People with hard floors, short rugs and pets want the daily dust picked up and the floor wiped while they are out. They need a robot vacuum and mop that finds its way alone, also in dark rooms, passes under furniture, turns round in a gap little wider than itself and cleans along skirting boards. It must stop at furniture and stair edges. The owner empties and rinses the container at the sink and clears wound-up hair without tools. Water left in the machine must not reach its electrics.

It uses our existing 19 V dock. The dock's two sprung pins stand 66 mm apart, 51 mm behind the machine's foremost point, and press up on faces 10 mm above the floor. They may miss by 5 mm either way.

| Target or limit | Value |
|---|---|
| Yearly volume | 60,000 |
| Factory cost | at most EUR 90 |
| Body, across and front to rear, without soft sweeping parts | at most 380 mm |
| Height | at most 120 mm |
| Mass, empty | at most 3.0 kg |
| Payload, dust and water | 0.3 kg |
| Dust room / water room | at least 0.4 L / 0.2 L |
| Supply and mean draw | 14.4 V battery, 24 W |
| Run time per charge | 90 min |
| Travel speed | at least 0.25 m/s |
| Ramp, fully loaded | 10° |
| Sweeping reach past the body's edge | at least 30 mm |
| Wiped width | at least 250 mm |
| Any beam sent out | class 1, IEC 60825-1 |

# The design

## What the brief turns into

Places are in mm: x sideways from the centre, y to the rear, z above the floor.

- Energy: 24 W × 1.5 h = 36 Wh.
- Ramp: at the mass limit, (3.0 + 0.3) kg × 9.81 × sin 10° = 5.6 N at the tyres, before drag.
- Grounded on a sill, the belly carries up to 32 N.
- The dock sets the belly at z 10.

## A round body, filled from nose to tail

| Choice | Taken | Rejected, and why |
|---|---|---|
| Plan | Round, 340 | Square front corners at the same width lie 240 from the centre and need a 480 circle to turn |
| Wheels | Sprung arms | Fixed axles: the tyres hang free once a sill lifts the belly |
| Mapping | Turning laser under a cap, 20 above the deck | Camera: flatter, but blind in the dark |
| Blower | In the body, behind the filter | In the container: electrical contacts on a part rinsed at the sink |
| Water | Air pressed into the tank | Water pump in the body: a leaking joint wets the electrics |

The caster's swivel is at y -124, the pack at -79, the blower at -18, the axle at 6 and the roller at 43.5. The container starts at 77. The nose is 176 from the axle, so the machine turns in a 352 circle.

## Keeping both tyres down

Each motor lies on its arm's pivot at y -46.5. The arm is the gear case, and the axle drops 25 mm over 28°. A spring of about 13 N pulls 33.5 above the pivot, which gives 13 × 33.5 / 52.5 ≈ 8 N at the tyre on the upper stop. At full drop the spring is 16.7 shorter and pulls less; the grip left on a sill is to be worked out. Without the mop, the machine's weight puts about 12 N on each wheel, so on flat floor the arms stay on their upper stops and ride height doesn't depend on the springs. With it, the cloth carries part of the weight, so this is to be tested.

The bearing boss reaches into the wheel's hub. The tyre's middle is therefore only 2.8 mm from the middle of the nearer bush.

## Torque at each axis

Gear efficiency is taken as 0.95 a stage. Brush and roller drags are assumptions to be tested.

| Axis | Motor × ratio | Available | Needed | Carried by |
|---|---|---|---|---|
| Wheel | 5 mN·m × 63.75 | 0.26 N·m, 85 rpm | 5.6 N / 2 × 0.034 m = 0.10 N·m, plus drag | Two bronze bushes |
| Side brush | 1.3 mN·m × 33 | 0.037 N·m, 150 rpm | 0.3 N × 0.0785 m = 0.024 N·m | Plain journal |
| Roller | 9 mN·m × 6.53 | 0.050 N·m, 1,200 rpm | 1.5 N × 0.0217 m = 0.033 N·m | Two ball bearings, one bush |
| Laser head | 0.6 mN·m × 5.7, belt | 3.4 mN·m before losses, 300 rpm | Bearing drag, to be tested | One thin ball bearing |

Brushless gearmotors would last longer, but the cost aim decides for brushed motors with moulded gears. It also makes the first and second gears identical in both arms and both brush drives: eight gears from two part designs.

## Hair, edges and the roller

Three rubber blades and three bristle strips alternate on the roller and bend 0.4 mm on the floor. Its drive end is a loose square in a flared socket. Its other end runs in a cap that lies loose in the chassis. A guard with two finger latches traps both, so the roller tilts out without tools.

Two side brushes sweep dirt inward. Their centres lie 134.4 from the machine's centre and their bristles reach 78.5, so they pass the 170 rim by 42.9. Straight sideways they end at x 175, 5 past the body's width, which leaves room for a gap to the wall. With a reach of 71.5 they would stop 2 inside that width and miss a skirting board.

## Dirt one way, water the other

Air carries dirt through an 80 × 17 port into the container. It then passes the filter and a duct over the roller tunnel to the blower, so only filtered air meets the fan.

A small pump blows air into the tank. Two drip valves open at 20 mbar. A full tank, 52 mm deep, presses with only 5 mbar, so they shut again once the air pressure falls after the pump stops. A gutter spreads the drips over the cloth.

## Touch and stair edges

The bumper moves 3.3 mm onto two microswitches. Pegs in V notches turn a sideways push to the rear. Furniture with its underside between z 92 and 105 clears bumper and laser beam but strikes the turret; the touch switch that its cap needs isn't in the model yet. Three drop sensors look down at the front. The foremost is 36 mm ahead of the trailing caster's contact, or 0.12 s at 0.3 m/s.

## Materials and processes at 60,000 a year

| Pieces | Material | Process and what it asks |
|---|---|---|
| Chassis, shell, covers, bumper, guard, ducts | ABS | Injection moulded; drafted walls, side cores for cross holes |
| Gear cases and lids | PA6-GF30 | Injection moulded; stiff seats for the steel gear pins |
| Gears | Acetal and PA6 in turn | Injection moulded; thick faces cored |
| Container, its lid and door, top plate, window, keys | PC | Injection moulded; container lid welded, plate painted |
| Tyres, side-brush hubs | TPE | Moulded over hard cores |
| Roller core | ABS | Sawn tube, drilled; no mould |
| Blades; scraper | NBR | Pressed; cut from extruded profile |
| Cloth; felt seals; blower gasket | Fabric; felt; foam | Die cut |
| Wheel axles, caster stem | C10C steel | Cold headed; axle journals case-hardened and ground |
| Dock pads; bumper spring | Brass; 301 steel | Stamped |

Motors, blower, pump, pack, sensors, laser module, bearings and screws are bought.

## Power and moving leads

Four 3.2 Ah cells in series give 14.4 × 3.2 = 46.1 Wh. Cells of 2.6 Ah in the same size would give 37.4 Wh and fall short of the 36 Wh once they lose 4%. The larger ones cost more and charge longer: at least 3.2 Ah / 0.5 A = 6.4 h. Each unit's lead plugs into one main board above the pack. Wheel leads leave on the pivot axis, so an arm's swing only twists them. The laser head gets power through coils and returns data by light, so no cable crosses the turning joint.

## Building and servicing

Wheel modules, drives, scanner and container are built aside. The chassis takes sensors, pump and caster, then the brush and roller drives, wheel modules, blower, ducts and board. The container slides in, the top is screwed on from below, and the bumper follows. Battery, hatch, roller, guard, side brushes and mop go on last.

A wheel module comes out from below after three screws and one plug. The pack sits behind a two-screw hatch.

## Check against the brief

| Target | Verdict |
|---|---|
| Volume | The processes suit it, mostly moulding; mould cavities and assembly time to be worked out |
| Cost | Not costed, which must be done before release; brushed motors, shared gears and the sawn core serve it |
| Body | Met: 340 across, 341 front to rear over the cloth |
| Height | Met: 105 |
| Mass | Estimated 2.7 kg; to be weighed |
| Payload, 0.3 kg | Fits; balance to be tested, see below |
| Dust, water | Water met: about 0.23 L. Dust: about 0.49 L in all, but only about 0.3 L of the dust room lies below the filter, and dirt that rises to it chokes the air, so 0.4 L is missed in use. Does the buyer accept this? If not, the inlet port, the tunnel's roof in front of it, the filter, the duct with its blower and the machine's top over them must rise by 0.1 L / 117 cm² = 8.5 mm, rounded up to 9, to a height of 114 |
| Supply, mean draw | 14.4 V met; 24 W to be tested |
| Run time | To be tested: 46.1 / 24 h = 115 min with a new pack, and 90 min until it has lost 22% |
| Speed | Met at 14.4 V: 85 rpm × π × 0.068 m = 0.30 m/s; about 0.25 m/s with the pack nearly flat at 12 V, to be tested |
| Ramp | Torque suffices; grip and cloth drag to be tested |
| Sweeping reach | Met at the front corners: 42.9. Straight sideways the bristles pass the body's width by 5, so the machine must drive within 5 of a skirting board to sweep along it; to be tested |
| Wiped width | Met: 284 |
| Dock | Met: pads 66 apart, 51 behind the nose, at z 10; their faces are 16 × 19, so a pin 5 off still lands 3 inside the edge |
| Class 1 beam | Laser module bought as class 1; to be tested in the machine, with the infrared emitters |
| Short rugs | Open: nothing lifts the wet cloth off them. Either the mop plate needs a lift, or the buyer must agree that the machine keeps off rugs while it wipes |
| Rinsing, hair | Met without tools: the container slides out at a button and holds no electrics; the roller tilts out and the side brushes pull off |
| Finding its way in the dark, furniture, stair edges, water kept from the electrics | To be tested, once the turret has its switch |

Weak spots:

- The blower takes 27 W at full speed, more than the 24 W mean draw of the whole machine. The controller therefore runs it slower, at a speed that keeps the whole machine to 24 W. Whether it still picks up the dust then is to be tested.
- The empty machine's centre of mass is estimated 12 mm ahead of the axle. A full container nearly cancels that (0.3 kg × 104 mm against 2.7 kg × 12 mm), so on a ramp the tail rests on the cloth.
- No drop sensor looks down at the rear, so the controller lets the machine reverse only over floor it has just crossed.

The model below still has the low port and filter. Its release waits for the buyer's answers on the dust room and the rugs, for the turret's switch and for the costing.

design.py (build123d, millimetres) builds the pieces and their assembly, and ends with product, the parts list, where each made piece names the folder of its shop programs. Its other words: bodies: what moves as one, the first standing still; joins: how the copies of a body hold; joints: a tree, each at 0 in the pose drawn; stops: copies that meet at the end of a range; couples: gears, screws, belts and cables; followers: pushed along until they touch; rolls: how it runs on the floor; springs: their two ends; cables: drawn only; order: each copy with the way it comes from, and how far; show: about six seconds of the product at work; along: threaded on before the wire is fixed; bends: pressed aside as the other moves; limbs: a latch, tab or flap that bends as part of its piece; yearly: how many are made in a year; spec: the ratings, loads, sizes and flows of such a product; drives: what moves each axis; tools: tool points with their payload. Part 1 of 5:

FILE: design.py
"""The nose points to -y; +x is the robot's left."""
import math
from functools import cache

from build123d import *


LEFT, RIGHT = SIDES = (1, -1)
WALL = 2.5  # large mouldings
THIN = 1.6  # gear cases and small mouldings
DRAFT, LEAD = 1, 0.3  # LEAD: the chamfer at the mouth of a fit
TALL_DRAFT = 0.55  # upright walls lean for the mould
# Tapping screws: pilot, clearance, boss and head pocket
PILOT, CLEAR, BOSS, HEAD = 2.3, 3.3, 6.2, 6.2  # for 2.9 mm
S_PILOT, S_CLEAR, S_BOSS, S_HEAD = 1.75, 2.6, 4.6, 4.8  # for 2.2 mm

# Body
R_BUMPER, R_BODY, R_LINING = 170, 168, 165.3
R_BELLY, BELLY_FLAT, BELLY_SLOPE = 153.3, 148.8, 10
INNER_R, INNER_AT = 161.4, (0, 2)  # the wall behind the bumper
Z_BELLY, Z_LEDGE, Z_RIM, Z_SPLIT, Z_SEAM, Z_SHOULDER, Z_TOP = 10, 14.3, 16.5, 40, 70, 76, 85
Z_FLOOR = Z_BELLY + WALL
Z_DECK = Z_TOP - 2.1
Z_CEILING = Z_DECK - WALL
BODY_END, BUMPER_END, END_SLOPE = 11.5, 1, 0.5  # the slanted gaps at the bumper's ends
TOWERS = [(s * x, y) for x, y in ((57.5, -135.5), (152, -8.5), (133.5, 80)) for s in SIDES]
Z_TOWER, TOWER_BORE = 58, 7.5
LID_T, Z_CUP = 2, Z_LEDGE  # covers flush with the belly, and the cups for their screw heads
CROSS_RIBS = [(-88, 88, -51.8, -50.2, 20), (-60, 60, -106.2, -104.6, 34)]  # from and to in x and y, and top
SIDE_RIBS = [(27, 64, -16.8, -15.2, 18.3), (26.2, 27.8, -58.5, 14, 18.5), (63.2, 64.8, -74, -9, 18.5), (48.7, 50.3, -150.5, -105.4, 33.5)]
LABEL, LABEL_DOT = (-30, 30, -30, -1), 15
R_PLATE, R_CROWN, PLATE_EDGE = 149.6, 137, -93
PLATE_PEGS = [(s * x, y) for x, y in ((80, -70), (80, 60)) for s in SIDES]
VENT_FROM, VENT_TO = 9.8, 38.1  # degrees behind the x axis
VENT_SLOTS, VENT_Z, VENT_PITCH, VENT_SLOT_W, VENT_SLOT_L = 5, 23, 4, 2, 75

# Bumper
BUMP, FLOAT, BUMPER_WALL = 3.3, 2.8, 2.4  # travel to the rear, room of its ends to each side, and wall
RIB_X, RIB_T = (-125, -30, 0, 30, 125), 2  # ribs that ride on the shell; the middle one runs in a fork, about which the bumper swings
R_LIP = 154.5
Z_STRIP, Z_BUMPER, R_STRIP, STRIP_END_X, STRIP_CHAMFER = 11.5, 14, 158.5, 154.5, 1.2
STRIP_SCREW_R, STRIP_SCREW_ANGLES = 166, (17, 50.3, 81.7)  # from the nose
WINDOW_Z, WINDOW_HALF, MULLION_X, PANE_T = (32, 66), 86, 147, 1.5
GUIDE_AT, GUIDE_D, GUIDE_SLOPES, GUIDE_ROOM, Z_GUIDE = (161.3, -11.2), 3.4, (38, 12), 4.6, 22  # pegs in V notches: a push from the side drives them back
FINGER_X, FINGER_Y, FINGER_Z, FINGER_W, Z_FINGER_FOOT = 86, -134.3, 26.5, 8, 21  # fingers that press the switches
LEAF_Y, LEAF_Z, LEAF_W, LEAF_T = -160.6, 27, 6, 0.3
LEAF_ROOT, LEAF_ARM, LEAF_BEND, LEAF_R, LEAF_HOLE = 12, 34.5, 3, 2, 2.4
EYE_ANGLES, EYE_W, EYE_H = (-10, 10, -56), 14, 6  # dock receivers and wall sensor, from the nose

# Microswitch 13 x 6 with long lever
SWITCH_PITCH, SWITCH_PINS, SWITCH_T, SWITCH_HINGE, SWITCH_LEVER, SWITCH_SWING, SWITCH_PRESSED = 6.5, 5.08, 5.8, (-5.4, 5.3), 17.5, 10.5, 6.1
SWITCH_PEG, SWITCH_PILOT, SWITCH_SCREW = 1.9, 1.4, (1.8, 10)  # each sits on a peg and is held by a screw
BUMP_SWITCH_X, BUMP_SWITCH_Y = FINGER_X - SWITCH_HINGE[0] - SWITCH_LEVER, FINGER_Y + BUMP + SWITCH_PRESSED  # the finger meets the lever's tip

# Underside fittings
CASTER_Y, CASTER_WELL, CASTER_R, CASTER_TRAIL = -124, 21, 18.3, 9
CASTER_D, CASTER_W, STEM_D = 14, 16, 4
STEM_HEAD, STEM_GROOVE = (6.4, 1.2), 3.2  # the groove is that of a DIN 6799 clip
Z_FORK, Z_FORK_TOP, Z_STEM_TOP = 15.2, 21, 32
PAD_X, PAD_Y, PAD_W, PAD_L, PAD_T, PAD_R = 33, -119, 16, 21, 0.4, 0.6
PAD_CORNER = 2.5
TAB_W, TAB_H, PAD_EYE, TAB_KNEE, TAB_FOLD = 10, 9, 1.6, 2.2, 45
CLIFF_L, CLIFF_W, CLIFF_R, Z_CLIFF = 21, 8, 1.3, 20
CLIFF_EAR, CLIFF_EAR_T = (-13.6, 0), 2
CLIFFS = ((151, 0), (148, 58), (148, -58))  # radius, degrees from the nose
HATCH, HATCH_SCREWS = (-53, 53, -102, -57), [(s * 48, -97) for s in SIDES]
HATCH_TONGUE_X = 44
PACK_L, PACK_W, PACK_Y, CELL_D = 72, 37, -79.3, 18.5  # four 18650 cells
Z_PACK_ROOF = 52.5
POCKET, Z_POCKET, PACK_PLUG_AT = (35, 49, -89, -67), 40, (44, -75.5)  # for the pack's lead and plug
PACK_PLUG, PACK_PLUG_BODY = (6, 13.7), 9.85  # Micro-Fit 3.0 with 3 pins in a row: its thickness and width over the panel ears, and its body's width

# Gears: module, teeth of the pinion, teeth of the wheel
STAGE_1, STAGE_2, STAGE_3, STAGE_4 = (0.5, 12, 36), (0.5, 12, 36), (0.7, 12, 34), (0.8, 12, 30)
BRUSH_STAGE, DRIVE_STAGE, IDLER_STAGE, ROLLER_STAGE = (0.7, 12, 44), (0.5, 12, 47), (0.7, 12, 34), (0.7, 34, 20)
SHIFT, BACKLASH = 0.3, 0.16  # in modules
PIN_D, PIN_BORE, PIN_SEAT, PIN_HOLE = 2, 2.15, 1.98, 2.08  # the gear pins are pressed into the cases and shut in by the lids' sockets
GEAR_W, LAYER_A, LAYER_B, LAYER_C, GEAR_TOP = 2.8, 2.2, 5.3, 8.6, 12.6  # from the motor's face
CASE_H, GEAR_FOOT = 12.9, 1.9
PIN_L, LONG_PIN_L, PIN_SKIN, END_PLAY = 13.8, 15.8, 0.6, 0.1  # needle rollers to DIN 5402-3, which are never longer than their size
CAN_D, CAN_L, CAN_BOSS, CAN_PITCH, CAN_THREAD, CAN_SHAFT = 27.7, 32.6, 10, 16, 2.6, 2.3  # motor 365
FLAT_D, FLAT_L, FLAT_BOSS, FLAT_PITCH, FLAT_THREAD, FLAT_SHAFT = 32, 19.5, 6, 17, 2, 2  # motor 500
SMALL_D, SMALL_L = 24.4, 12.3  # motor 300
SHAFT_FLAT = 0.4  # the depth of the flat on each motor's shaft

# Drive wheels
WHEEL_X, WHEEL_Y, TYRE_D, TYRE_W, RIM_D, LUGS, LUG_H = 117.5, 6, 68, 19, 58, 20, 1.6
PIVOT_Y, PIVOT_Z, ARM_X, SWING = -46.5, 28, 128.5, 28
ARM_L = math.hypot(WHEEL_Y - PIVOT_Y, TYRE_D / 2 - PIVOT_Z)
ARM_RISE = math.degrees(math.atan2(TYRE_D / 2 - PIVOT_Z, WHEEL_Y - PIVOT_Y))
WELL_X, WELL_Y, WELL_FRONT = (105, 132, 145), (25.5, 41.5), -32  # the opening round the wheel
MOTOR_WELL = [(88.9, -24.5), (88.9, -34.9), (82.5, -34.9), (82.5, -58.1), (88.9, -58.1), (88.9, -65.9), (130, -65.9), (143.6, -62.6), (144.4, -60.4), (144.4, -43), (WELL_X[2], -40)]
WELL = [*MOTOR_WELL, (WELL_X[2], WELL_Y[0]), (WELL_X[1], WELL_Y[0]), (WELL_X[1], WELL_Y[1]), (WELL_X[0], WELL_Y[1]), (WELL_X[0], MOTOR_WELL[0][1])]
Z_WELL, Z_MOTOR_ROOM, Z_SPRING_ROOM, DOME_R, HOUSE_WALL, LEAD_SLOT = 47.5, 58, 67.5, 41.5, 2, (110, -58)  # the wheel house of the chassis
COVER_X, COVER_Y = 81, (-66.5, -23)
COVER_SCREWS, EAR_SCREW, Z_EAR = [(86, -61.5), (86, -29)], (147.5, -47.7), (16.8, 18.8)
# The wheel module's cradle and housing
CRADLE_Y, INNER_SADDLE, OUTER_SADDLE, STUB_D, STUB_BORE, COLLAR_D, COLLAR_L = (-65.2, -29.3), (86.2, 89.3), (125.1, 128.2), 16, 13, 30.4, 3.8
HOUSING_SCREWS, HOUSING_PEGS, Z_HOUSING, Z_BEAM_FLOOR, BEAM_X = [(121, -62.9), (94, -28.2)], [(105, -62.9), (102, -28.2)], (44, 46), (55, 57), (134.4, 136.4)
FLANGE_X, CHEEK_T = (130.8, 138), 1.8  # the beam's brace, between the chassis's web and the arm's lever
WHEEL_PLUG_AT, WHEEL_PLUG = (114, -52), (10, 13, 3.6)
AXLE_D, AXLE_END, AXLE_Z = 5, 4.6, (-19, 8.3)
AXLE_JOURNAL, AXLE_PLAY, BUSH_D, BUSH_L = (-10.9, 1.5), 0.03, 9, 5
BUSH_Z = (THIN - BUSH_L, AXLE_Z[0] + 8.3)
LEVER_L, LEVER_W, LEVER_T, FIN_T, FIN_L, FIN_W = 34.5, 6.8, 2.6, 2.4, 24, 8.4
LEVER_ANGLE = 90 + SWING / 2 - ARM_RISE
ARM_EARS = [(20, 20.4), (47, -18.4), (61, 15.8)]
NOSE_R, TAIL_R = 13.8, 13.3  # inside the arm
SPRING_X, SPRING_POST_Y, SPRING_D, SPRING_WIRE = ARM_X + CASE_H - LEVER_T / 2, 21, 6.5, 0.8
DROP_SWITCH_X = 96.5

# Side brushes
BRUSH_X, BRUSH_Y, BRUSH_R, BRUSH_HUB_R, BRUSH_ARM_R, BRUSH_CONE_R = 96.5, -93.5, 78.5, 13, 24, 30
BRUSH_POSE = {LEFT: 57.4, RIGHT: 6.7}
Z_BRUSH_HUB, Z_BRUSH_CONE, Z_TUFT, TUFT_SLOPE, Z_BRUSH_TOP, BRUSH_SQUARE = 4.6, 8.1, 5.3, 10, 13, 4
Z_DETENT, DETENT = 12, 0.22  # the brush clicks into a neck of its square
FELT_BORE = 7.7  # the felt wipes the boss of the brush's core and keeps hair off the journal
Z_BRUSH_CASE, BRUSH_EARS, JOURNAL_D = 17, [(38, 0), (-2, 21.8), (-2, -21.8)], 7

# Roller and guard
ROLLER_X, ROLLER_Y, ROLLER_Z, ROLLER_L, CORE_D, CORE_BORE = 3, 43.5, 21.3, 176, 16, 11
BITE = 0.4  # by which blades and tufts are bent on the floor
ROLLER_R = ROLLER_Z + BITE
TWIST, APEX_R, BLADE_POSE, TUFT_PITCH = 1.4, 7, 67, 4.6  # degrees a mm
STUD_HOLE, STUD_PITCH = 2.8, 27  # drilled in the core for the studs of blades and bristle strips
TUNNEL_X, TUNNEL_R = (-88.8, 94.5), 23
Z_TUNNEL = ROLLER_Z + TUNNEL_R + WALL
GUARD, OPENING, Z_GUARD = (-91.5, 103, 15, 72.3), (-88, 94, 24, 63), (9.2, 11.2)
Z_MOUTH, MOUTH_JOG, LAND_Y = 6.8, 1.7, (67, 70.3)
LIP_FOOT, Z_LIP_FOOT, LIP_PLAY = (64.2, 66.2), 10.2, 0.1  # the groove that holds the scraper, and its room at each end
LIP_SECTION = [(LIP_FOOT[1], Z_LIP_FOOT), (LIP_FOOT[0], Z_LIP_FOOT), (LIP_FOOT[0], Z_MOUTH - 0.4), (60.4, 0.7), (61.2, 0.2), (LIP_FOOT[1], Z_MOUTH - 0.6)]
BAR_X, LATCH_X = [ROLLER_X + s * 32 for s in SIDES], [4 + s * 50.5 for s in SIDES]
LATCH_W, LATCH_PAD, SCOOP_W, SCOOP_Y, CATCH_Y, Z_CATCH = 7, (15.5, 7), 18, -4, 4, 17
TONGUE_X = (-65, 70)
DRIVE_X, DRIVE_H, DRIVE_SQUARE, DRIVE_GRIP = -91.4, 9.2, 5, 4.5  # roller gearbox
HUB_BEARING, STUB_BEARING, DRIVE_BEARING_Z = (10, 15, 4), (3, 7, 3), (-4.9, -10.5)  # 6700 and 683: bore, outside, width
DRIVE_MOTOR, DRIVE_FEET, Z_DRIVE_FOOT = (-40, 11.7), (-56.5, 14), 23  # from the roller's axis
DRIVE_EARS = [(4.6, 13.6), (-42, -3.5), (-28.2, 37.4)]
CAP_X, CAP_W, IDLE_PIN_D, IDLE_PIN_Z = (94, 101.2), 13, 3, (-4, 8)  # bearing cap and the pin that runs in it

# Air path
BLOWER_AT, BLOWER_Z, BLOWER_IN, BLOWER_OUT, OUT_D = (4, -18), (24, 46.8), 28, (-43, -14), 22
BLOWER_EARS, SHOULDER = [(34, 22), (32, -26), (-31, 26)], (4, 6, 8)  # its screws: the shoulder's diameter and length, and the thread's length
Z_DUCT, DUCT_WALL, FOAM_T = (49, 66), 2, 3
PORT_SEAL, LID_SEAL, SEAL_TIP = (4.6, 3.05), (2.6, 1.9), 0.4  # tapered sponge profiles: base and height, and the width of the tip
SUCTION = [(-42, 84), (-42, 62, 12), (-22, 20, 12), (-22, -40, 16), (26, -40, 16), (26, 20, 12), (42, 62, 12), (42, 84)]
EXHAUST = [(-24, -46, 6), (-24, -2, 12), (-84, 69, 20), (-142, 69, 4), (-142, 47.5, 4), (-94, 47.5, 8), (-54, 0, 12), (-54, -46, 6)]
DUCT_SCREWS = [(-52, 56), (50, 62), (2, -62.3)]
INLET, OUTLET, AIR_PORT = (-37, 43, 25, 42), (-41, 41, 52.4, 60.2), (106, 61)  # x and z on the bay's wall
PUMP_AT, PUMP_D, PUMP_L, PUMP_SEAT, SPEAKER_AT, Z_SPEAKER = (78, -2), 16, 38, (18.6, 12), (133, 58), 22
SLEEVE, HOSE = (15.6, 19), (2.5, 4.5)  # bore and outside
NIPPLE_D, NIPPLE_Y = 2.8, (66.5, 72, 79.6)  # its inner end, its collar and its tip

# Container and mop
BAY_X, BAY_Y, RAIL_X, RAIL_END = 127.5, 75, 119, 100
BIN_Y, BIN_Z, BIN_LID_T = 76.7, (Z_FLOOR, 67.3), 2.2
DUST = [(-98, 78.9), (98, 78.9), (98, 120), (68, 142), (-68, 142), (-98, 120)]
BIN_SEAMS = ((19, BIN_Z[1] + 1), (76, 40))  # x and top of the seams in its back
HOLDER, Z_HOLDER, HOLDER_WALL, FILTER_H, REST_X = (-57.5, 57.5, 80.3, 124.3), (42.5, 56.5, 62.9), 1.5, 10, 52  # the filter's holder
BUTTON_W, BUTTON_Z, BUTTON_TRAVEL, BUTTON_Y, Z_SEAT = 32, 43, 3, 151.5, 44
FILL_AT, FILL_D, FILL_TAB, DRIPS, DRIP_D = (112, 95), 14, 16, [(s * 104, 87.5) for s in SIDES], 5
DOOR_HOOK_X, DOOR_HOOK_Y, Z_DOOR_CATCH, DOOR_WELL = 90.5, 104, 55.5, (63, 83, 92, 116)
MOP_X, MOP_Y, MOP_R, MOP_T, MOP_SEAM_Y, MOP_RIB = 142, 74, 171, 3, 116, 3
MOP_SQUEEZE, Z_MOP_RIM, RAMP_Y, RAMP_SLOPE, GUTTER_Y, GUTTER_PITCH = 0.4, 8.8, 86, 27, (90.3, 92), 24
Z_MOP = MOP_T - MOP_SQUEEZE
TAPE_T, TAPES = 0.8, {"Front tape": (-134, 134, -8.4, -1), "Middle tape": (-100, 100, 112, 121), "Rear tape": (-48, 48, 148, 157)}  # the first lies on the ramp
LUG_X, LUG_Y, LUG_Z = (108, 110, 113), (98, 121), (9, 10.4)  # the mop holder slides on these

# Turret, scanner and keys
TURRET_AT, TURRET_R, COLLAR_R, Z_COLLAR, Z_BRIM, HEIGHT = (0, 68), 38.5, 43, 87, 97.5, 105
POST_R, POST_ANGLES = 35, (90, 210, 330)
Z_SCANNER, Z_BELT, Z_BEARING, Z_HEAD, HEAD_R, Z_BEAM = 72.2, 77.4, 75, 84, 30.5, 92.3
SCANNER_MOTOR, SCANNER_EARS = (50, -32), [(-42, 22), (42, 22), (-30, -38), (22, -44)]  # from the turret's axis
SCANNER_BOARD, SCANNER_BOARD_SCREWS = (-15, 15, -76, 8), [(s * 8, -37) for s in SIDES]
SCANNER_LEADS = {"main": (0, -72), "motor": (9, -50), "coil": (0, -5)}  # where they are soldered in
BELT_D, BIG_PULLEY, SMALL_PULLEY, CROWN_R = 2, 57, 10, 22
HEAD_SCREWS, MODULE_SCREWS, LENS_X = [(22, 6), (-22, 6)], [(s * 19, -10) for s in SIDES], (-13, 12)
KEY_Y, KEY_PITCH, KEY_W, Z_KEY, KEY_TRAVEL = -92, 18, 15.4, 85.8, 0.25
Z_KEY_BOARD, KEY_BOARD, KEY_SCREWS, KEY_LEAD = 72.6, (30, 56), [(0, s * 22) for s in SIDES], (-10.5, -14)

# Main board
Z_BOARD, BOARD_T = 60, 1.6
BOARD = [(-76, -66), (-76, -124), (-48, -124), (-48, -138), (48, -138), (48, -124), (76, -124), (76, -66)]
BOARD_SCREWS, BOARD_RESTS = [(s * 33, y) for s in SIDES for y in (-79, -96)], [(s * x, y) for s in SIDES for x, y in ((45, -125), (56, -78))]
# Sockets along the edges: family, pins, place of the middle, turn. Only leads with the same job, or to infrared sensors, share a kind
SOCKETS = {"battery": ("MF", 3, (20, -71), 0), "blower": ("XH", 4, (-35, -70.5), 0), "roller": ("XH", 2, (-49, -70.5), 0), "wall": ("PH", 3, (-62, -70.5), 0),
           "scanner": ("PH", 5, (42, -70.5), 0), "pump": ("ZH", 3, (55, -70.5), 0), "speaker": ("PB", 2, (64, -70.5), 0),
           "left wheel": ("PH", 8, (71.5, -88), 90), "left brush": ("PH", 2, (71.5, -106), 90), "left cliff": ("PH", 3, (71.5, -116), 90),
           "right wheel": ("PH", 8, (-71.5, -88), 270), "right brush": ("PH", 2, (-71.5, -106), 270), "right cliff": ("PH", 3, (-71.5, -116), 270),
           "left bump": ("ZH", 2, (58, -120), 180), "right bump": ("ZH", 2, (-58, -120), 180), "dock": ("XH", 3, (39, -133), 180),
           "left eye": ("PH", 3, (24, -133.5), 180), "front cliff": ("PH", 3, (0, -133.5), 180), "right eye": ("PH", 3, (-22, -133.5), 180), "keys": ("PH", 6, (-38, -133.5), 180)}
# Each family's name, pitch, length over the outer pins' pitch, depth, and height with its plug
FAMILIES = {"MF": ("Molex Micro-Fit 3.0 right-angle header, 8.5 A", 3, 3.65, 9.9, 5), "XH": ("JST XH socket, 3 A", 2.5, 4.9, 5.75, 9.8), "PH": ("JST PH socket, 2 A", 2, 3.9, 4.5, 8),
            "ZH": ("JST ZH socket, 1 A", 1.5, 3, 3.5, 5.6), "PB": ("Molex PicoBlade socket, 1 A", 1.25, 3, 3.2, 5.7)}
SOCKET_KINDS = sorted({(family, pins) for family, pins, _, _ in SOCKETS.values()})
MF_PLUG_L, MF_PEG = 8, (0, 0.35)  # how far the Micro-Fit plug stands out, and the hole for its header's peg


def tan(degrees):
    return math.tan(math.radians(degrees))


def polar(radius, angle, centre=(0, 0)):
    return centre[0] + radius * math.cos(math.radians(angle)), centre[1] + radius * math.sin(math.radians(angle))


def bearing(a, b):
    return math.degrees(math.atan2(b[1] - a[1], b[0] - a[0]))


def shifted(points, by):
    return [(x + by[0], y + by[1]) for x, y in points]


def flat(points, radius=0):
    """An outline through corners (x, y) or (x, y, radius)."""
    if sum(a[0] * b[1] - a[1] * b[0] for a, b in zip(points, [*points[1:], points[0]])) < 0:
        points = points[::-1]
    with BuildSketch() as sketch:
        Polygon(*[p[:2] for p in points], align=None)
        for x, y, *own in points:
            if corner := (own or [radius])[0]:
                fillet(sketch.vertices().sort_by_distance((x, y, 0))[0], corner)
    return sketch.face()


def oblong(x0, x1, y0, y1, radius=0):
    return flat([(x0, y0), (x1, y0), (x1, y1), (x0, y1)], radius)


def patch(at, wide, long, radius=0):
    return oblong(at[0] - wide / 2, at[0] + wide / 2, at[1] - long / 2, at[1] + long / 2, radius)


def disc(radius, at=(0, 0)):
    return Face(Wire.make_circle(radius, Plane((*at, 0), x_dir=(0, 1, 0), z_dir=(0, 0, 1))))


def one(shapes):
    """The single face that a boolean of outlines leaves."""
    return (Compound(list(shapes)) if isinstance(shapes, list) else shapes).faces()[0]


def grown(section, by):
    with BuildSketch() as sketch:
        add(section)
        offset(amount=by, kind=Kind.INTERSECTION)
    return sketch.face()


def runs(circles):
    """The straight runs of a band laid anticlockwise round circles (centre, radius); a negative radius presses in from outside."""
    lines = []
    for (a, ra), (b, rb) in zip(circles, [*circles[1:], circles[0]]):
        normal = bearing(a, b) - math.degrees(math.acos((ra - rb) / math.dist(a, b)))
        lines.append((polar(ra, normal, a), polar(rb, normal, b), normal))
    return lines


def wrapped(circles, by=0):
    """The outline of such a band, grown by a wall."""
    circles = [(at, r + by) for at, r in circles]
    lines = runs(circles)
    with BuildSketch() as sketch:
        with BuildLine():
            for (at, r), (_, come, first), (start, end, last) in zip(circles, [lines[-1], *lines], lines):
                sweep_angle = (last - first) % 360 if r > 0 else -((first - last) % 360)
                ThreePointArc(come, polar(r, first + sweep_angle / 2, at), start)
                Line(start, end)
        make_face()
    return sketch.face()


def prism(section, z0, z1, draft=DRAFT):
    """The section at z0, narrowing by the draft toward z1."""
    face = section if section.normal_at().Z > 0 else -section
    way = Vector(0, 0, abs(z1 - z0))
    solid = (Solid.extrude_taper(face, way, draft) if draft else Solid.extrude(face, way)).solid()
    return Pos(0, 0, z0) * (solid if z1 > z0 else solid.mirror(Plane.XY))


def flare(section, z0, z1, draft=DRAFT):
    """The section at z0, widening by the draft toward z1."""
    return prism(grown(section, abs(z1 - z0) * tan(draft)), z1, z0, draft)


def slab(x0, x1, y0, y1, z0, z1):
    return Solid.make_box(x1 - x0, y1 - y0, z1 - z0, Plane((x0, y0, z0)))


def peg(d, z0, z1, at=(0, 0), draft=DRAFT):
    """A round of diameter d at z0, narrowing by the draft toward z1."""
    plane, high = Plane((*at, z0), x_dir=(0.6, 0.8, 0), z_dir=(0, 0, z1 - z0)), abs(z1 - z0)
    return Solid.make_cone(d / 2, d / 2 - high * tan(draft), high, plane) if draft else Solid.make_cylinder(d / 2, high, plane)


def rod(d, z0, z1, at=(0, 0)):
    return peg(d, z0, z1, at, 0)


def pilot(d, mouth, floor, at):
    """A cored hole for a tapping screw, of diameter d halfway along the thread."""
    return peg(d + 0.08, mouth, floor, at, TALL_DRAFT)


def bore(d, mouth, floor, at=(0, 0), lead=LEAD):
    """A seat without draft, chamfered at its mouth."""
    return spun([(0, mouth), (d / 2 + lead, mouth), (d / 2, mouth + math.copysign(lead, floor - mouth)), (d / 2, floor), (0, floor)], at)


def boss(d, foot, top, at):
    """A screw boss of diameter d at its top."""
    return peg(d + 2 * abs(top - foot) * tan(TALL_DRAFT), foot, top, at, TALL_DRAFT)


def spun(profile, at=(0, 0), start=90, arc=360):
    """The profile (r, z) or (r, z, radius) revolved about an upright axis."""
    return Pos(*at) * Rot(0, 0, start) * Solid.revolve(Plane.XZ * flat(profile), arc, Axis.Z)


def across(section, y0, y1, draft=0):
    """An outline in x and z, drawn from y0 to y1."""
    return Plane.XZ * prism(section, -y0, -y1, draft)


def along(section, x0, x1, draft=0):
    """An outline in y and z, drawn from x0 to x1."""
    return Plane.YZ * prism(section, x0, x1, draft)


def pair(*shapes):
    return [side for shape in shapes for side in (shape, shape.mirror(Plane.YZ))]


def cut(*shapes):
    add(list(shapes), mode=Mode.SUBTRACT)


def mirrored(piece, plane):
    with BuildPart() as other:
        add(piece)
        mirror(about=plane, mode=Mode.REPLACE)
    return other.part


def centres(stage):
    return stage[0] * (stage[1] + stage[2]) / 2


def meet(a, ra, b, rb):
    """The place ra from a and rb from b, to the right of the way from a to b."""
    d = math.dist(a, b)
    return polar(ra, bearing(a, b) - math.degrees(math.acos((d * d + ra * ra - rb * rb) / (2 * d * ra))), a)


def phases(axes, stages, last):
    """How far each gear of a train stands turned so that the teeth mesh."""
    turns = [last]
    for a, b, (_, pinion, wheel) in list(zip(axes, axes[1:], stages))[::-1]:
        line = bearing(a, b)
        turns.insert(0, (line + (line + 180 + 180 / wheel - turns[0]) * wheel / pinion) % 360)
    return turns


# The three gear trains, from the motor to the output, each in its own case
ARM_STAGES = (STAGE_1, STAGE_2, STAGE_3, STAGE_4)
ARM_AXES = [(0, 0), polar(centres(STAGE_1), 30)]
ARM_AXES.append(polar(centres(STAGE_2), 0, ARM_AXES[1]))
ARM_AXES += [meet(ARM_AXES[2], centres(STAGE_3), (ARM_L, 0), centres(STAGE_4)), (ARM_L, 0)]
BRUSH_STAGES = (STAGE_1, STAGE_2, BRUSH_STAGE)
BRUSH_AXES = [polar(centres(BRUSH_STAGE), -35), (0, 0)]
BRUSH_AXES.insert(0, polar(centres(STAGE_2), 65, BRUSH_AXES[0]))
BRUSH_AXES.insert(0, polar(centres(STAGE_1), 115, BRUSH_AXES[0]))
DRIVE_STAGES = (DRIVE_STAGE, IDLER_STAGE, ROLLER_STAGE)
DRIVE_AXES = [polar(centres(ROLLER_STAGE), 150), (0, 0)]
DRIVE_AXES = [DRIVE_MOTOR, meet(DRIVE_AXES[0], centres(IDLER_STAGE), DRIVE_MOTOR, centres(DRIVE_STAGE)), *DRIVE_AXES]
CLIFF_PLACES = [Location((*polar(r, angle - 90), 0), angle + 180 * (angle < 0)) for r, angle in CLIFFS]
CLIFF_SCREWS = [tuple((place * Pos(*CLIFF_EAR)).position)[:2] for place in CLIFF_PLACES]
EYE_PLACES = [Location((*polar(INNER_R - 1.2, angle - 90, INNER_AT), Z_SPLIT - EYE_H), angle) for angle in EYE_ANGLES]
STRIP_SCREWS = [polar(STRIP_SCREW_R, s * angle - 90) for angle in STRIP_SCREW_ANGLES for s in SIDES]
BRUSH_SCREWS = [(s * (BRUSH_X - x), BRUSH_Y + y) for s in SIDES for x, y in BRUSH_EARS]
DRIVE_SCREWS = [(DRIVE_X - DRIVE_H / 2 - 0.6, ROLLER_Y + y) for y in DRIVE_FEET]
HOOK_AT = polar(LEVER_L, 90 + SWING / 2, (PIVOT_Y, PIVOT_Z))  # y and z of the notch in the arm's lever
Z_SPRING_POST = HOOK_AT[1] - SPRING_WIRE / 2
DROP_SWITCH_Y = PIVOT_Y + (Z_HOUSING[1] + 4.5 - PIVOT_Z) * tan(SWING / 2) + FIN_T / 2 + SWITCH_PRESSED
Z_BRUSH_EAR = Z_BRUSH_CASE + CASE_H - 2


# Chassis and what closes its underside

def belly(by=0):
    return one(disc(R_BELLY + by) & oblong(-BELLY_FLAT - by, BELLY_FLAT + by, -200, 200))


def behind(end, radius=R_BODY):
    """All that lies behind the slanted end gaps, which meet that radius at y = end."""
    half = [(130, end - (radius - 130) * END_SLOPE), (190, end + (190 - radius) * END_SLOPE), (190, 190)]
    return flat(half + [(-x, y) for x, y in half[::-1]])


def wheel_house(by, foot):
    """The room for a wheel module, grown by a wall: over the motor, over the spring and over the tyre."""
    rooms = [prism(oblong(70, 160, -80, MOTOR_WELL[0][1] + by), foot, Z_MOTOR_ROOM + by, TALL_DRAFT),
             prism(oblong(ARM_X + 1.3 - by, 160, -80, WELL_Y[0] + by), foot, Z_SPRING_ROOM + by, TALL_DRAFT),
             along(disc(DOME_R + by, (WHEEL_Y, PIVOT_Z)), 95, 140) & prism(oblong(90, ARM_X + 0.2 + by, -31, 60), foot, 75, TALL_DRAFT)]
    return (slab(70, 160, -80, 60, foot, Z_WELL + by) + rooms) & prism(grown(flat(WELL), by) if by else flat(WELL), foot, 75, TALL_DRAFT)


def ear_outline(by=0):
    """The tongue of a wheel cover that takes its outer screw."""
    return wrapped([(EAR_SCREW, 3.7), ((EAR_SCREW[0], EAR_SCREW[1] + 5.5), 3.7)], by)


def guide_notch():
    """The room of a peg of the bumper strip: it rests in the V's point, and either flank turns a push from the side to the rear."""
    (x, y), (inner, outer) = GUIDE_AT, GUIDE_SLOPES
    corners = [(x, y), (x + 6, y + 6 * tan(outer)), (x + 6, y + GUIDE_ROOM), (x - FLOAT, y + GUIDE_ROOM), (x - FLOAT, y + FLOAT * tan(inner))]
    return wrapped([(at, GUIDE_D / 2 + 0.02) for at in corners])


def cover_outline(by=0):
    return oblong(COVER_X - by, 170, COVER_Y[0] - by, COVER_Y[1] + by, 4 + by)


def hatch_outline(by=0):
    return oblong(HATCH[0] - by, HATCH[1] + by, HATCH[2] - by, HATCH[3] + by, 5 + by)


def guard_outline(by=0):
    return oblong(GUARD[0] - by, GUARD[1] + by, GUARD[2] - by, GUARD[3] + by, 3 + by)


def scoop_outline(x, end, by=0):
    half = SCOOP_W / 2 + by
    return flat([(x - half, SCOOP_Y - by, 7 + by), (x + half, SCOOP_Y - by, 7 + by), (x + half, end), (x - half, end)])


def tunnel(by):
    """The roller's tunnel, grown by a wall."""
    r = TUNNEL_R + by
    section = flat([(ROLLER_Y - r - 0.6, Z_BELLY - 1), (ROLLER_Y - r, ROLLER_Z + r, r - 0.5), (72.2 + by, ROLLER_Z + r), (72.6 + by, Z_BELLY - 1)])
    return along(section, -120, 120) & prism(oblong(TUNNEL_X[0] - by, TUNNEL_X[1] + by, 0, 90), Z_BELLY - 1 + by, 50, TALL_DRAFT)


def bay():
    """The container's room."""
    return flare(oblong(-BAY_X, BAY_X, BAY_Y, 190), Z_BELLY - 1, Z_SEAM + 1, TALL_DRAFT)


def saddles():
    """The bearings in which a wheel arm swings."""
    return [along(disc(d / 2 + 0.12, (PIVOT_Y, PIVOT_Z)), x0 - 1, x1 + 1) for d, (x0, x1) in ((STUB_D, INNER_SADDLE), (COLLAR_D, OUTER_SADDLE))]


def vent_ribs(z0, z1):
    """Ribs behind the vent panels' flanges."""
    return pair(*[Rot(0, 0, angle) * prism(oblong(R_LINING - 3.9, R_LINING - 2.1, -4, 4), z0, z1) for angle in (VENT_FROM + 5, VENT_TO - 13)])


@cache
def chassis_blank():
    """The chassis without the openings that side cores form."""
    foot = Z_BELLY + 1
    inside = prism(belly(-1), Z_LEDGE + 1, foot - 0.4, BELLY_SLOPE) + slab(-180, 180, -180, 180, Z_LEDGE + 1, 90) + slab(-180, 180, 14, 180, foot - 0.4, 20)
    with BuildPart() as chassis:
        # pan: belly, the ledge over the bumper strip, and the full-width rear
        add([prism(belly(), Z_LEDGE, Z_BELLY, BELLY_SLOPE), peg(2 * INNER_R, Z_RIM, Z_LEDGE, INNER_AT), prism(behind(BODY_END), Z_RIM, Z_BELLY)])
        cone = spun([(0, 11), (0, Z_BRUSH_CONE), (15.5, Z_BRUSH_CONE), (BRUSH_CONE_R, Z_BELLY), (BRUSH_CONE_R, 11)], (BRUSH_X, BRUSH_Y))
        add(pair(cone & prism(belly(), Z_LEDGE, 5, BELLY_SLOPE)))
        room = prism(belly(-2), Z_RIM, Z_FLOOR, BELLY_SLOPE)
        rear = spun([(0, Z_FLOOR), (R_LINING - 0.1, Z_FLOOR, 1.5), (R_LINING, Z_RIM), (0, Z_RIM)]) & prism(behind(BODY_END + 3), Z_RIM, Z_FLOOR)
        valley = spun([(0, 13), (0, 11.7), (16.1, 11.7), (16.4, 10.4), (18.2, 11.1), (BRUSH_CONE_R - 1, Z_FLOOR), (BRUSH_CONE_R - 0.9, 13)], (BRUSH_X, BRUSH_Y))
        cut(room, rear)
        cut(*pair(valley & prism(belly(-2), Z_RIM, 8, BELLY_SLOPE)))
        # walls: behind the bumper, at the flanks, and round the container's bay
        wall = spun([(INNER_R - 2.3, Z_RIM), (INNER_R, Z_RIM), (INNER_R - 0.25, Z_SPLIT), (INNER_R - 2.05, Z_SPLIT)], INNER_AT)
        add(wall - prism(behind(BODY_END + 1.5), 0, Z_SEAM, 0))
        sector = flat([(158.6, 0), (175, 0), polar(178, VENT_FROM), polar(161, VENT_FROM)])
        add(pair(prism(one(one(behind(BODY_END) & sector) - one(behind(BODY_END + 3) & disc(R_LINING))), Z_RIM, Z_SEAM, TALL_DRAFT)))
        add(prism(oblong(-BAY_X - 2.7, BAY_X + 2.7, BAY_Y - 2.7, 180, 3), foot, Z_SEAM, TALL_DRAFT))
        add(spun([(0, 0), (160, 0), (160, Z_BELLY), (R_BODY - 0.1, Z_BELLY, 4), (R_BODY, Z_RIM), (R_BODY - 0.55, Z_SEAM + 1), (0, Z_SEAM + 1)]), mode=Mode.INTERSECT)
        # raised floors over the covers' recesses, housings and towers
        raised = [prism(hatch_outline(2), foot, Z_CUP + 0.2), *pair(prism(cover_outline(2), foot, Z_CUP + 0.2), prism(one(ear_outline(2.4) & disc(INNER_R - 1, INNER_AT)), foot, Z_EAR[1] + 2)),
                  *[peg(TOWER_BORE + 3.4, foot, Z_TOWER, at, 0.7) for at in TOWERS]]
        raised += pair(wheel_house(HOUSE_WALL, foot) & peg(2 * INNER_R - 5, foot, 75, INNER_AT, 0.1),  # with webs to the tower, the wall and the outer screw's boss
                       prism(patch((WELL_X[2] + 2.4, TOWERS[2][1]), 3, 4.4), foot, Z_TOWER - 0.5, TALL_DRAFT),
                       prism(flat([(138.5, -64.9), (143.8, -68.2), (148.3, -58), (145, -58)]), Z_RIM - 1, Z_SPLIT - 0.5, TALL_DRAFT),
                       prism(patch((EAR_SCREW[0] + 3.6, EAR_SCREW[1] - 0.8), 3, 3), Z_RIM - 1, Z_EAR[1] + 9.5, TALL_DRAFT))
        add([shape & inside for shape in raised])
        add([tunnel(WALL), prism(oblong(GUARD[0] + 1, GUARD[1] - 1, GUARD[2] - 2, BAY_Y - 1), foot, Z_GUARD[1] + WALL),
             prism(oblong(TUNNEL_X[1], CAP_X[1] + 2.7, ROLLER_Y - CAP_W / 2 - 2.4, ROLLER_Y + CAP_W / 2 + 2.4), foot, ROLLER_Z + CAP_W / 2 + 2),
             prism(patch((0, PACK_Y), PACK_L + 6, PACK_W + 6.4, 4), foot, Z_PACK_ROOF), prism(grown(oblong(*POCKET, 1.5), 2.1), foot, Z_POCKET + 2),
             peg(2 * CASTER_WELL + 4, foot, Z_FORK_TOP + 3, (0, CASTER_Y)), boss(8.4, Z_FORK_TOP + 2, Z_STEM_TOP, (0, CASTER_Y)),
             prism(patch((0, CASTER_Y + CASTER_WELL + 1.5), 14, 3), foot, Z_FORK_TOP + 2.5),
             *[prism(scoop_outline(x, CATCH_Y + 1, 2), foot, Z_CATCH) for x in LATCH_X]])
        socket = patch((0, 0), CLIFF_L + 3.2, CLIFF_W + 3.2, 1.5)
        add([shape for place in CLIFF_PLACES for shape in (place * prism(socket, foot, Z_CLIFF) & inside, place * prism(socket, Z_LEDGE + 0.6, Z_BELLY + 0.3) - inside)])
        # seats for the pump and speaker, and the baffle behind the exhaust
        add([peg(PUMP_SEAT[0] + 3.8, foot, Z_FLOOR + PUMP_SEAT[1], PUMP_AT), peg(31, foot, Z_SPEAKER, SPEAKER_AT),
             prism(oblong(-108.4, -106.2, WELL_Y[1] + 0.6, BAY_Y - 1), foot, Z_DUCT[0] - 0.3, TALL_DRAFT), *vent_ribs(foot, Z_RIM)])
        add([prism(oblong(*span), foot, top, TALL_DRAFT) for *span, top in CROSS_RIBS] + pair(*[prism(oblong(*span), foot, top, TALL_DRAFT) & inside for *span, top in SIDE_RIBS]))
        # screw bosses
        seats = [(at, foot, Z_BRUSH_EAR) for at in BRUSH_SCREWS]
        seats += [(at, foot, Z_DRIVE_FOOT) for at in DRIVE_SCREWS] + [(at, foot, BLOWER_Z[0] - 2.5) for at in shifted(BLOWER_EARS, BLOWER_AT)]
        seats += [(at, Z_PACK_ROOF - 1, Z_BOARD) for at in BOARD_SCREWS] + [(at, z - 1, Z_DUCT[1]) for at, z in zip(DUCT_SCREWS, (Z_TUNNEL - 1, Z_TUNNEL, Z_PACK_ROOF))]
        under = [*HATCH_SCREWS, *[(s * x, y) for s in SIDES for x, y in COVER_SCREWS]]
        add([boss(BOSS, low, top, at) & inside for at, low, top in seats])
        add([peg(HEAD + 6.4, foot, Z_CUP + 2, at) for at in under])
        add([prism(patch(at, *size), foot, Z_BOARD, TALL_DRAFT) for at in BOARD_RESTS for size in ((6, 2.2), (2.2, 6))])
        pins = [(s * (BUMP_SWITCH_X + k * SWITCH_PITCH / 2), BUMP_SWITCH_Y) for k in SIDES for s in SIDES]
        add([boss(3.8, foot, FINGER_Z - SWITCH_T / 2, at) & inside for at in pins] + [rod(SWITCH_PEG, FINGER_Z - 3, FINGER_Z, at) for at in pins[:2]])
        add([boss(S_BOSS, foot, Z_CLIFF, at) & inside for at in CLIFF_SCREWS])
        cut(*[pilot(SWITCH_PILOT, FINGER_Z - SWITCH_T / 2, Z_LEDGE + 2, at) for at in pins[2:]], *[pilot(S_PILOT, Z_CLIFF, Z_CLIFF - 5, at) for at in CLIFF_SCREWS])
        # guides and stops of the bumper, flutes that clear its screw bosses, and the seat of its leaf spring
        (x, y), stop = GUIDE_AT, FINGER_Y + BUMP
        flutes = [Location((*INNER_AT, 0), bearing(INNER_AT, at)) for at in STRIP_SCREWS[2:]]
        add(pair(prism(oblong(x - FLOAT - 3.6, x + 2.7, y - 4.4, y + GUIDE_ROOM + 3.7), Z_LEDGE, Z_GUIDE + 2),
                 prism(oblong(FINGER_X - 4.6, FINGER_X + 4.6, stop - 1, stop + 2.2), Z_RIM - 1, FINGER_Z - 2.2, TALL_DRAFT),
                 prism(oblong(FINGER_X + 1.4, FINGER_X + 5.4, stop - 1, stop + 2.4), Z_RIM - 1, Z_SPLIT, TALL_DRAFT)))
        add([place * prism(oblong(INNER_R - 3.4, INNER_R - 1.2, -8.5, 8.5), Z_RIM - 1, Z_SPLIT, TALL_DRAFT) for place in flutes])
        cut(*pair(prism(guide_notch(), Z_BUMPER, Z_GUIDE, TALL_DRAFT)), *[place * flare(oblong(INNER_R - 1.1, INNER_R + 2, -6.5, 6.5), Z_BUMPER, Z_SPLIT + 1, TALL_DRAFT) for place in flutes])
        add([prism(oblong(-6, 6, LEAF_Y - 0.1, -156.9), Z_RIM, LEAF_Z + 4, TALL_DRAFT), prism(oblong(-2.2, 2.2, -158, -155.2), Z_RIM, LEAF_Z + 2.4, TALL_DRAFT),
             prism(oblong(-5, 5, LEAF_Y - 1, -159), Z_RIM, LEAF_Z - LEAF_W / 2)])
        # openings from below
        cut(tunnel(0), prism(guard_outline(0.3), 8, Z_GUARD[1]), prism(patch((0, PACK_Y), PACK_L + 1.8, PACK_W + 2.2, 2), 9, Z_PACK_ROOF - WALL),
            prism(oblong(*POCKET, 1.5), 9, Z_POCKET), prism(hatch_outline(0.35), 9, Z_BELLY + LID_T), *pair(prism(cover_outline(0.35), 9, Z_BELLY + LID_T)))
        wells = pair(wheel_house(0, 9))
        cut(*wells, *pair(arm_frame(LEFT) * prism(wrapped(ARM_ROOM, THIN - 0.1), -1, 3, 0) & slab(120, 140, -30, 20, 40, 60)))  # the arms stop against the web beside each tyre
        cut(*pair(prism(ear_outline(0.35), 9, Z_EAR[1]), prism(patch(LEAD_SLOT, 14.5, 5.5, 2), Z_MOTOR_ROOM - 1, Z_MOTOR_ROOM + 3)),
            spun([(0, 9), (CASTER_WELL, 9), (CASTER_WELL - 0.3, Z_FORK_TOP + 1), (4.3, Z_FORK_TOP + 1), (4.1, Z_FORK_TOP), (0, Z_FORK_TOP)], (0, CASTER_Y)),
            prism(oblong(TUNNEL_X[1] - 2, CAP_X[1] + 0.45, ROLLER_Y - CAP_W / 2 - 0.35, ROLLER_Y + CAP_W / 2 + 0.35), 9, ROLLER_Z + CAP_W / 2, TALL_DRAFT),
            along(flat([(ROLLER_Y - 5.8, 9), (ROLLER_Y + 5.8, 9), (ROLLER_Y + 5.4, ROLLER_Z + 5.4, 5), (ROLLER_Y - 5.4, ROLLER_Z + 5.4, 5)]), DRIVE_X - 0.5, TUNNEL_X[0] + 2),
            *pair(spun([(0, 6), (14.3, 6), (14, 9.5), (0, 9.5)], (BRUSH_X, BRUSH_Y))),
            *[prism(scoop_outline(x, CATCH_Y + 2), 9, Z_CATCH - 2) for x in LATCH_X],
            *[peg(TOWER_BORE, 9, Z_TOWER - WALL, at, 0.7) for at in TOWERS], *[peg(HEAD + 3, 9, Z_CUP, at) for at in under])
        screwed = [(at, Z_CUP) for at in under] + [((s * EAR_SCREW[0], EAR_SCREW[1]), Z_EAR[1]) for s in SIDES]
        add([boss(BOSS, z, z + 10.4, at) - wells for at, z in screwed])
        cut(*[prism(oblong(x - SCOOP_W / 2, x + SCOOP_W / 2, CATCH_Y, GUARD[2] + 2.9), 9, Z_CATCH + 1) for x in LATCH_X],
            *pair(rod(10.4, 8, 13, (BRUSH_X, BRUSH_Y)),
                  prism(oblong(HATCH_TONGUE_X - 4, HATCH_TONGUE_X + 4, HATCH[3] - 6.5, HATCH[3] + 4), 15, Z_FLOOR),
                  slab(HATCH_TONGUE_X - 3.8, HATCH_TONGUE_X + 3.8, HATCH[3] - 6.3, HATCH[3] + 0.3, 9, 13)),
            on_drive((0, 0), 0) * prism(wrapped(DRIVE_ROOM, THIN + 0.2), 0.05, -DRIVE_H - THIN - 0.5, 0) & slab(-110, -80, 20, 60, 9, Z_FLOOR + 0.05),
            *[place * prism(patch((0, 0), CLIFF_L, CLIFF_W, CLIFF_R), Z_CLIFF + 0.5, 6, TALL_DRAFT) for place in CLIFF_PLACES])
        # the bay, with a ramped rail on each side, and the notches for the duct, fingers and eyes
        rail = flat([(BAY_Y - 1, 8), (RAIL_END, 8), (RAIL_END, Z_BELLY + 0.6), (RAIL_END - 6, Z_FLOOR), (BAY_Y - 1, Z_FLOOR)])
        cut(bay() - pair(along(rail, RAIL_X, BAY_X + 2)),
            flare(oblong(-44.2, 44.2, BAY_Y - 4, BAY_Y + 2), Z_DUCT[0], Z_SEAM + 1),
            *pair(flare(patch((FINGER_X, stop - 8), FINGER_W + 2 * FLOAT + 1, 16), Z_FINGER_FOOT - 0.5, Z_SPLIT + 1, TALL_DRAFT)),
            *[place * flare(patch((0, 0), EYE_W + 0.2, 6), 0, EYE_H + 1) for place in EYE_PLACES],
            peg(PUMP_SEAT[0], Z_FLOOR + PUMP_SEAT[1] + 1, Z_FLOOR, PUMP_AT), peg(26, Z_SPEAKER + 1, Z_FLOOR, SPEAKER_AT),
            flare(oblong(SPEAKER_AT[0] - 17, SPEAKER_AT[0] - 11, SPEAKER_AT[1] - 2.5, SPEAKER_AT[1] + 2.5), Z_SPEAKER - 8, Z_SPEAKER + 1))
        # sunk panels in the ledge, label field, and the fields and slots of the charging pads
        panels = [oblong(13, 19.5, -157.4, -150), oblong(145, 154, -37.5, -29)]
        cut(*pair(*[prism(one(panel - belly(0.6)), Z_LEDGE - 0.2, Z_LEDGE + 0.6) for panel in panels]))
        cut(prism(oblong(*LABEL), 9, Z_BELLY + 0.3) - rod(LABEL_DOT, 8, 11, (0, (LABEL[2] + LABEL[3]) / 2)),
            *pair(prism(patch((PAD_X, PAD_Y), PAD_W + 7.5, PAD_L + 6.5, 3), 9, Z_BELLY + PAD_T),
                  prism(flat([(12, PAD_Y - 11), (PAD_X, PAD_Y - 11), (PAD_X, PAD_Y + 11.6), (21.6, PAD_Y + 11.6), (12, PAD_Y + 4)]), 9, Z_BELLY + PAD_T),
                  *[along(flat([(PAD_Y + s * (PAD_L / 2 + y), z) for y, z in ((-1.2, 9), (0.5, 9), (0.5, 13), (-0.5, 13), (-0.5, 11.2), (-1.2, 10.5))]),
                          PAD_X - TAB_W / 2 - 0.15, PAD_X + TAB_W / 2 + 0.15) for s in SIDES]))
        cut(*[pilot(PILOT, top, low + 1.2 if top - low > 10 else top - 8.8, at) for at, low, top in seats], *[pilot(PILOT, z, z + 8.8, at) for at, z in screwed],
            *[rod(CLEAR, Z_TOWER - 3, Z_TOWER + 1, at) for at in TOWERS], rod(STEM_D + 0.2, Z_FORK_TOP - 1, Z_STEM_TOP + 1, (0, CASTER_Y)),
            prism(patch(PACK_PLUG_AT, PACK_PLUG[0] + 0.2, PACK_PLUG[1] + 0.2), Z_POCKET - 1, Z_POCKET + 3, 0))
    return chassis.part


def bay_ports():
    """Through the bay's wall: the dirt's way, the pump's nipple and the guard's tongues."""
    return [across(oblong(*INLET, 4), BAY_Y + 1, BAY_Y - 4, DRAFT), across(disc(NIPPLE_D / 2 - 0.04, AIR_PORT), BAY_Y + 1, BAY_Y - 3.2),
            *[across(oblong(x - 6.4, x + 6.4, Z_FLOOR + 0.4, Z_FLOOR + 3.2), BAY_Y + 1, BAY_Y - 3) for x in TONGUE_X]]


def leaf_pilot():
    return across(disc(S_PILOT / 2, (0, LEAF_Z)), LEAF_Y - 1, -154.8)


def make_chassis():
    with BuildPart() as chassis:
        add(chassis_blank())
        cut(*bay_ports(), leaf_pilot())
    return chassis.part


def screw_cups(places):
    return [peg(HEAD + 2.6, Z_BELLY + 1, Z_CUP, at) for at in places]


def screw_pockets(places):
    return [shape for at in places for shape in (peg(HEAD, Z_BELLY - 1, Z_CUP - 1.5, at), rod(CLEAR, Z_BELLY, Z_CUP + 1, at))]


def make_battery_hatch():
    top = Z_BELLY + LID_T
    with BuildPart() as hatch:
        add(prism(hatch_outline(), top, Z_BELLY))
        add(screw_cups(HATCH_SCREWS))
        y = HATCH[3]  # two tongues hook over the floor
        add(pair(along(flat([(y - 2, top - 0.5), (y - 1, top - 0.5), (y, top), (y + 0.05, Z_FLOOR + 0.1), (y + 2.2, Z_FLOOR + 0.2), (y + 2.1, Z_FLOOR + 1.8), (y - 1.9, Z_FLOOR + 1.8)]),
                       HATCH_TONGUE_X - 3.4, HATCH_TONGUE_X + 3.4)))
        add([prism(patch((x, PACK_Y), 1.4, PACK_W - 4), top - 0.5, top + 0.6) for x in (-24, 0, 24)])  # ribs under the pack
        cut(*screw_pockets(HATCH_SCREWS))
    return hatch.part

def make_left_wheel_cover():
    """The wheel module's cradle: the cover in the belly, with the lower halves of the arm's bearings and the posts for the housing."""
    top, (front, rear), head_room = Z_BELLY + LID_T, CRADLE_Y, oblong(130, 160, -60, EAR_SCREW[1] + HEAD / 2 + 0.2)
    rim = prism(belly(), Z_LEDGE, Z_BELLY, BELLY_SLOPE)
    with BuildPart() as cover:
        add(prism(one(cover_outline() - oblong(WELL_X[0], 180, WELL_FRONT, 0)), top, Z_BELLY) & rim)
        add(screw_cups(COVER_SCREWS))
        add(prism(ear_outline(), top - 0.5, Z_EAR[1]) & (rim + slab(130, 160, -60, -30, Z_LEDGE, 20)))
        cut(prism(one(ear_outline(0.3) & head_room), 9, Z_EAR[0]), rod(CLEAR, Z_EAR[0], Z_EAR[1], EAR_SCREW))
        # saddles, a rib that takes the arm's thrust, walls and posts
        horn = flat([(-70, top - 1), (WELL_FRONT - 0.2, top - 1), (WELL_FRONT, top), (rear - 0.2, PIVOT_Z), (-70, PIVOT_Z)])  # it leans back, clear of the dropped tyre
        mouth = ARM_X + CAP_MOUTH + 0.3
        add([prism(oblong(*INNER_SADDLE, PIVOT_Y - 11.2, PIVOT_Y + 11.2), top - 0.5, PIVOT_Z, TALL_DRAFT),
             prism(oblong(*OUTER_SADDLE, front, rear + 1), top - 0.5, PIVOT_Z, TALL_DRAFT) & along(horn, 120, 135),
             prism(oblong(mouth, mouth + 1.6, PIVOT_Y - 13, PIVOT_Y + 13), top - 0.5, PIVOT_Z - 9) - along(disc(CAN_D / 2 + 0.35, (PIVOT_Y, PIVOT_Z)), 90, 110)])
        add([prism(oblong(x0, x1, y - 0.9, y + 0.9), top - 0.5, z, TALL_DRAFT) for x0, x1, y, z in (
            (92, OUTER_SADDLE[0] + 1, front + 1.2, PIVOT_Z - 0.5), (HOUSING_PEGS[0][0], HOUSING_SCREWS[0][0], front + 1.2, Z_HOUSING[0] - 0.5),
            (HOUSING_SCREWS[1][0], HOUSING_PEGS[1][0], HOUSING_PEGS[1][1], Z_HOUSING[0] - 0.5))])
        add([boss(S_BOSS - 0.2, top - 0.5, Z_HOUSING[0], at) for at in HOUSING_SCREWS] + [boss(3.4, top - 0.5, Z_HOUSING[0], at) for at in HOUSING_PEGS])
        add([peg(2, Z_HOUSING[0], Z_HOUSING[1], at, 4) for at in HOUSING_PEGS])
        cut(*saddles(), *screw_pockets(COVER_SCREWS), *[pilot(S_PILOT, Z_HOUSING[0], Z_HOUSING[0] - 6, at) for at in HOUSING_SCREWS])
    return cover.part


def make_right_wheel_cover():
    return mirrored(make_left_wheel_cover(), Plane.YZ)


def tab_point(fold, back, r=PAD_R + PAD_T / 2):
    """y and z of a point that far back from the end of a pad's folded tab, on the layer that bends at radius r."""
    straight = TAB_H - TAB_KNEE - math.radians(fold) * (PAD_R + PAD_T / 2)
    return polar(straight - back, 90 + fold, polar(r, fold, (PAD_L / 2 - PAD_R - PAD_T, TAB_KNEE)))


def charging_pad(fold):
    half, outer = PAD_L / 2, PAD_R + PAD_T
    knees = [[(half - outer + r, TAB_KNEE + r * tan(fold / 2), r)] if fold else [] for r in (outer, PAD_R)]
    side = [(half, 0, outer), *knees[0], tab_point(fold, 0, outer), tab_point(fold, 0, PAD_R), *knees[1], (half - PAD_T, PAD_T, PAD_R)]
    eye = Pos(0, *tab_point(fold, 2)) * Rot(fold - 90, 0, 0) * rod(PAD_EYE, -1, 1)  # for the lead
    with BuildPart() as pad:
        add(prism(patch((0, 0), PAD_W, PAD_L - 2 * outer, PAD_CORNER), 0, PAD_T, 0))
        add(along(flat(side + [(-y, *rest) for y, *rest in side[::-1]]), -TAB_W / 2, TAB_W / 2))
        cut(eye, eye.mirror(Plane.XZ))
    return pad.part


def make_charging_pad():
    """A nickel-plated face with two tabs that pass through the floor and are folded over it."""
    return charging_pad(TAB_FOLD)


def make_vent_panel():
    """Built about +x, the middle of its arc."""
    half, low, high = (VENT_TO - VENT_FROM) / 2 - 0.1, Z_RIM + 0.1, Z_SEAM - 0.1
    with BuildPart() as panel:
        add(spun([(R_BODY - WALL, low), (R_BODY - 0.2, low + 0.05), (R_BODY - 0.2, high - 0.05), (R_BODY - WALL, high)], start=-half, arc=2 * half))
        for z, way in ((low, -1), (high, 1)):  # flanges that stand behind the chassis's and the shell's rims
            add(spun([(R_LINING - 1.9, z + way * 2.4), (R_LINING - 0.2, z + way * 2.35), (R_LINING - 0.2, z + way * 0.02), (R_BODY - WALL, z), (R_BODY - 1, z - way * 0.3),
                      (R_BODY - 1, z - way * 1.9), (R_LINING - 1.9, z - way * 1.7)], start=2 - half, arc=2 * half - 4))
        cut(*[along(patch((0, VENT_Z + k * VENT_PITCH), VENT_SLOT_L, VENT_SLOT_W + 0.2, 0.6), R_BODY + 1, 158, DRAFT) for k in range(VENT_SLOTS)])
        cut(along(flat([(-3.5, 47), (3.5, 47), (0, 43)]), R_BODY + 1, R_BODY - 0.8, DRAFT))  # dimple over the grille
    return panel.part


# Bumper

def bumper_profile(wall):
    """The bumper's outside, or a surface that far inside it, from the foot to the lip."""
    return [(R_BUMPER - wall, Z_BUMPER), (R_BUMPER - wall, 79 - wall * 0.8, 8 - wall), (R_LIP, 82.3 - wall * 0.9)]


@cache
def bumper_blank():
    """The bumper without the pilot holes that a side core forms."""
    lining = spun([*bumper_profile(1.2), (0, 81), (0, Z_BUMPER)])
    with BuildPart() as bumper:
        add(spun(bumper_profile(0) + bumper_profile(BUMPER_WALL)[::-1], start=175, arc=190))
        cut(prism(behind(BUMPER_END, R_BUMPER), 0, 90, 0))
        low, high = WINDOW_Z
        band = spun([(166, low + 0.4), (172, low - 0.6), (172, high + 0.6), (166, high - 0.4)], start=270 - WINDOW_HALF, arc=2 * WINDOW_HALF)
        add(band - pair(across(patch((MULLION_X, 50), 3, 60), -68, -98, DRAFT)), mode=Mode.SUBTRACT)
        # bosses for the strip's screws, ribs that ride on the shell, and the switch fingers
        ramp = spun([(158, Z_BUMPER), (169, Z_BUMPER), (169, 23.5), (158, 20.5)])
        add([prism(wrapped([(at, S_BOSS / 2), ((at[0], at[1] - 24), S_BOSS / 2 + 0.5)]), Z_BUMPER, 25, 0) & ramp for at in STRIP_SCREWS])
        for x in RIB_X:
            end = -math.sqrt((R_LIP + 1.5) ** 2 - x * x)
            add(across(oblong(x - RIB_T / 2, x + RIB_T / 2, Z_SHOULDER - 0.05, 84), end - 20, end, TALL_DRAFT) & lining)
        bars = [patch((FINGER_X, FINGER_Z), FINGER_W + 0.6, 2.6), oblong(FINGER_X - 1.2, FINGER_X + 1.2, Z_FINGER_FOOT - 0.3, FINGER_Z)]  # the upright one meets the stop
        add(pair(*[across(bar, -153, FINGER_Y, DRAFT) & lining for bar in bars]))
    return bumper.part


def bumper_pilots():
    return [pilot(S_PILOT, Z_BUMPER - 1, Z_BUMPER + 6.2, at) for at in STRIP_SCREWS]


def make_bumper():
    with BuildPart() as bumper:
        add(bumper_blank())
        cut(*bumper_pilots())
    return bumper.part


def make_bumper_window():
    r, low, high = R_BUMPER - BUMPER_WALL, WINDOW_Z[0] - 1.8, WINDOW_Z[1] + 2
    with BuildPart() as pane:
        add(spun([(r - PANE_T, low + 0.4), (r, low), (r, high), (r - PANE_T, high - 0.4)], start=268.5 - WINDOW_HALF, arc=2 * WINDOW_HALF + 3))
        add(spun([(r - PANE_T, low), (r, low), (r, low + 1), (r - PANE_T, low + 1)], start=267, arc=6))  # a flat for the gate
    return pane.part
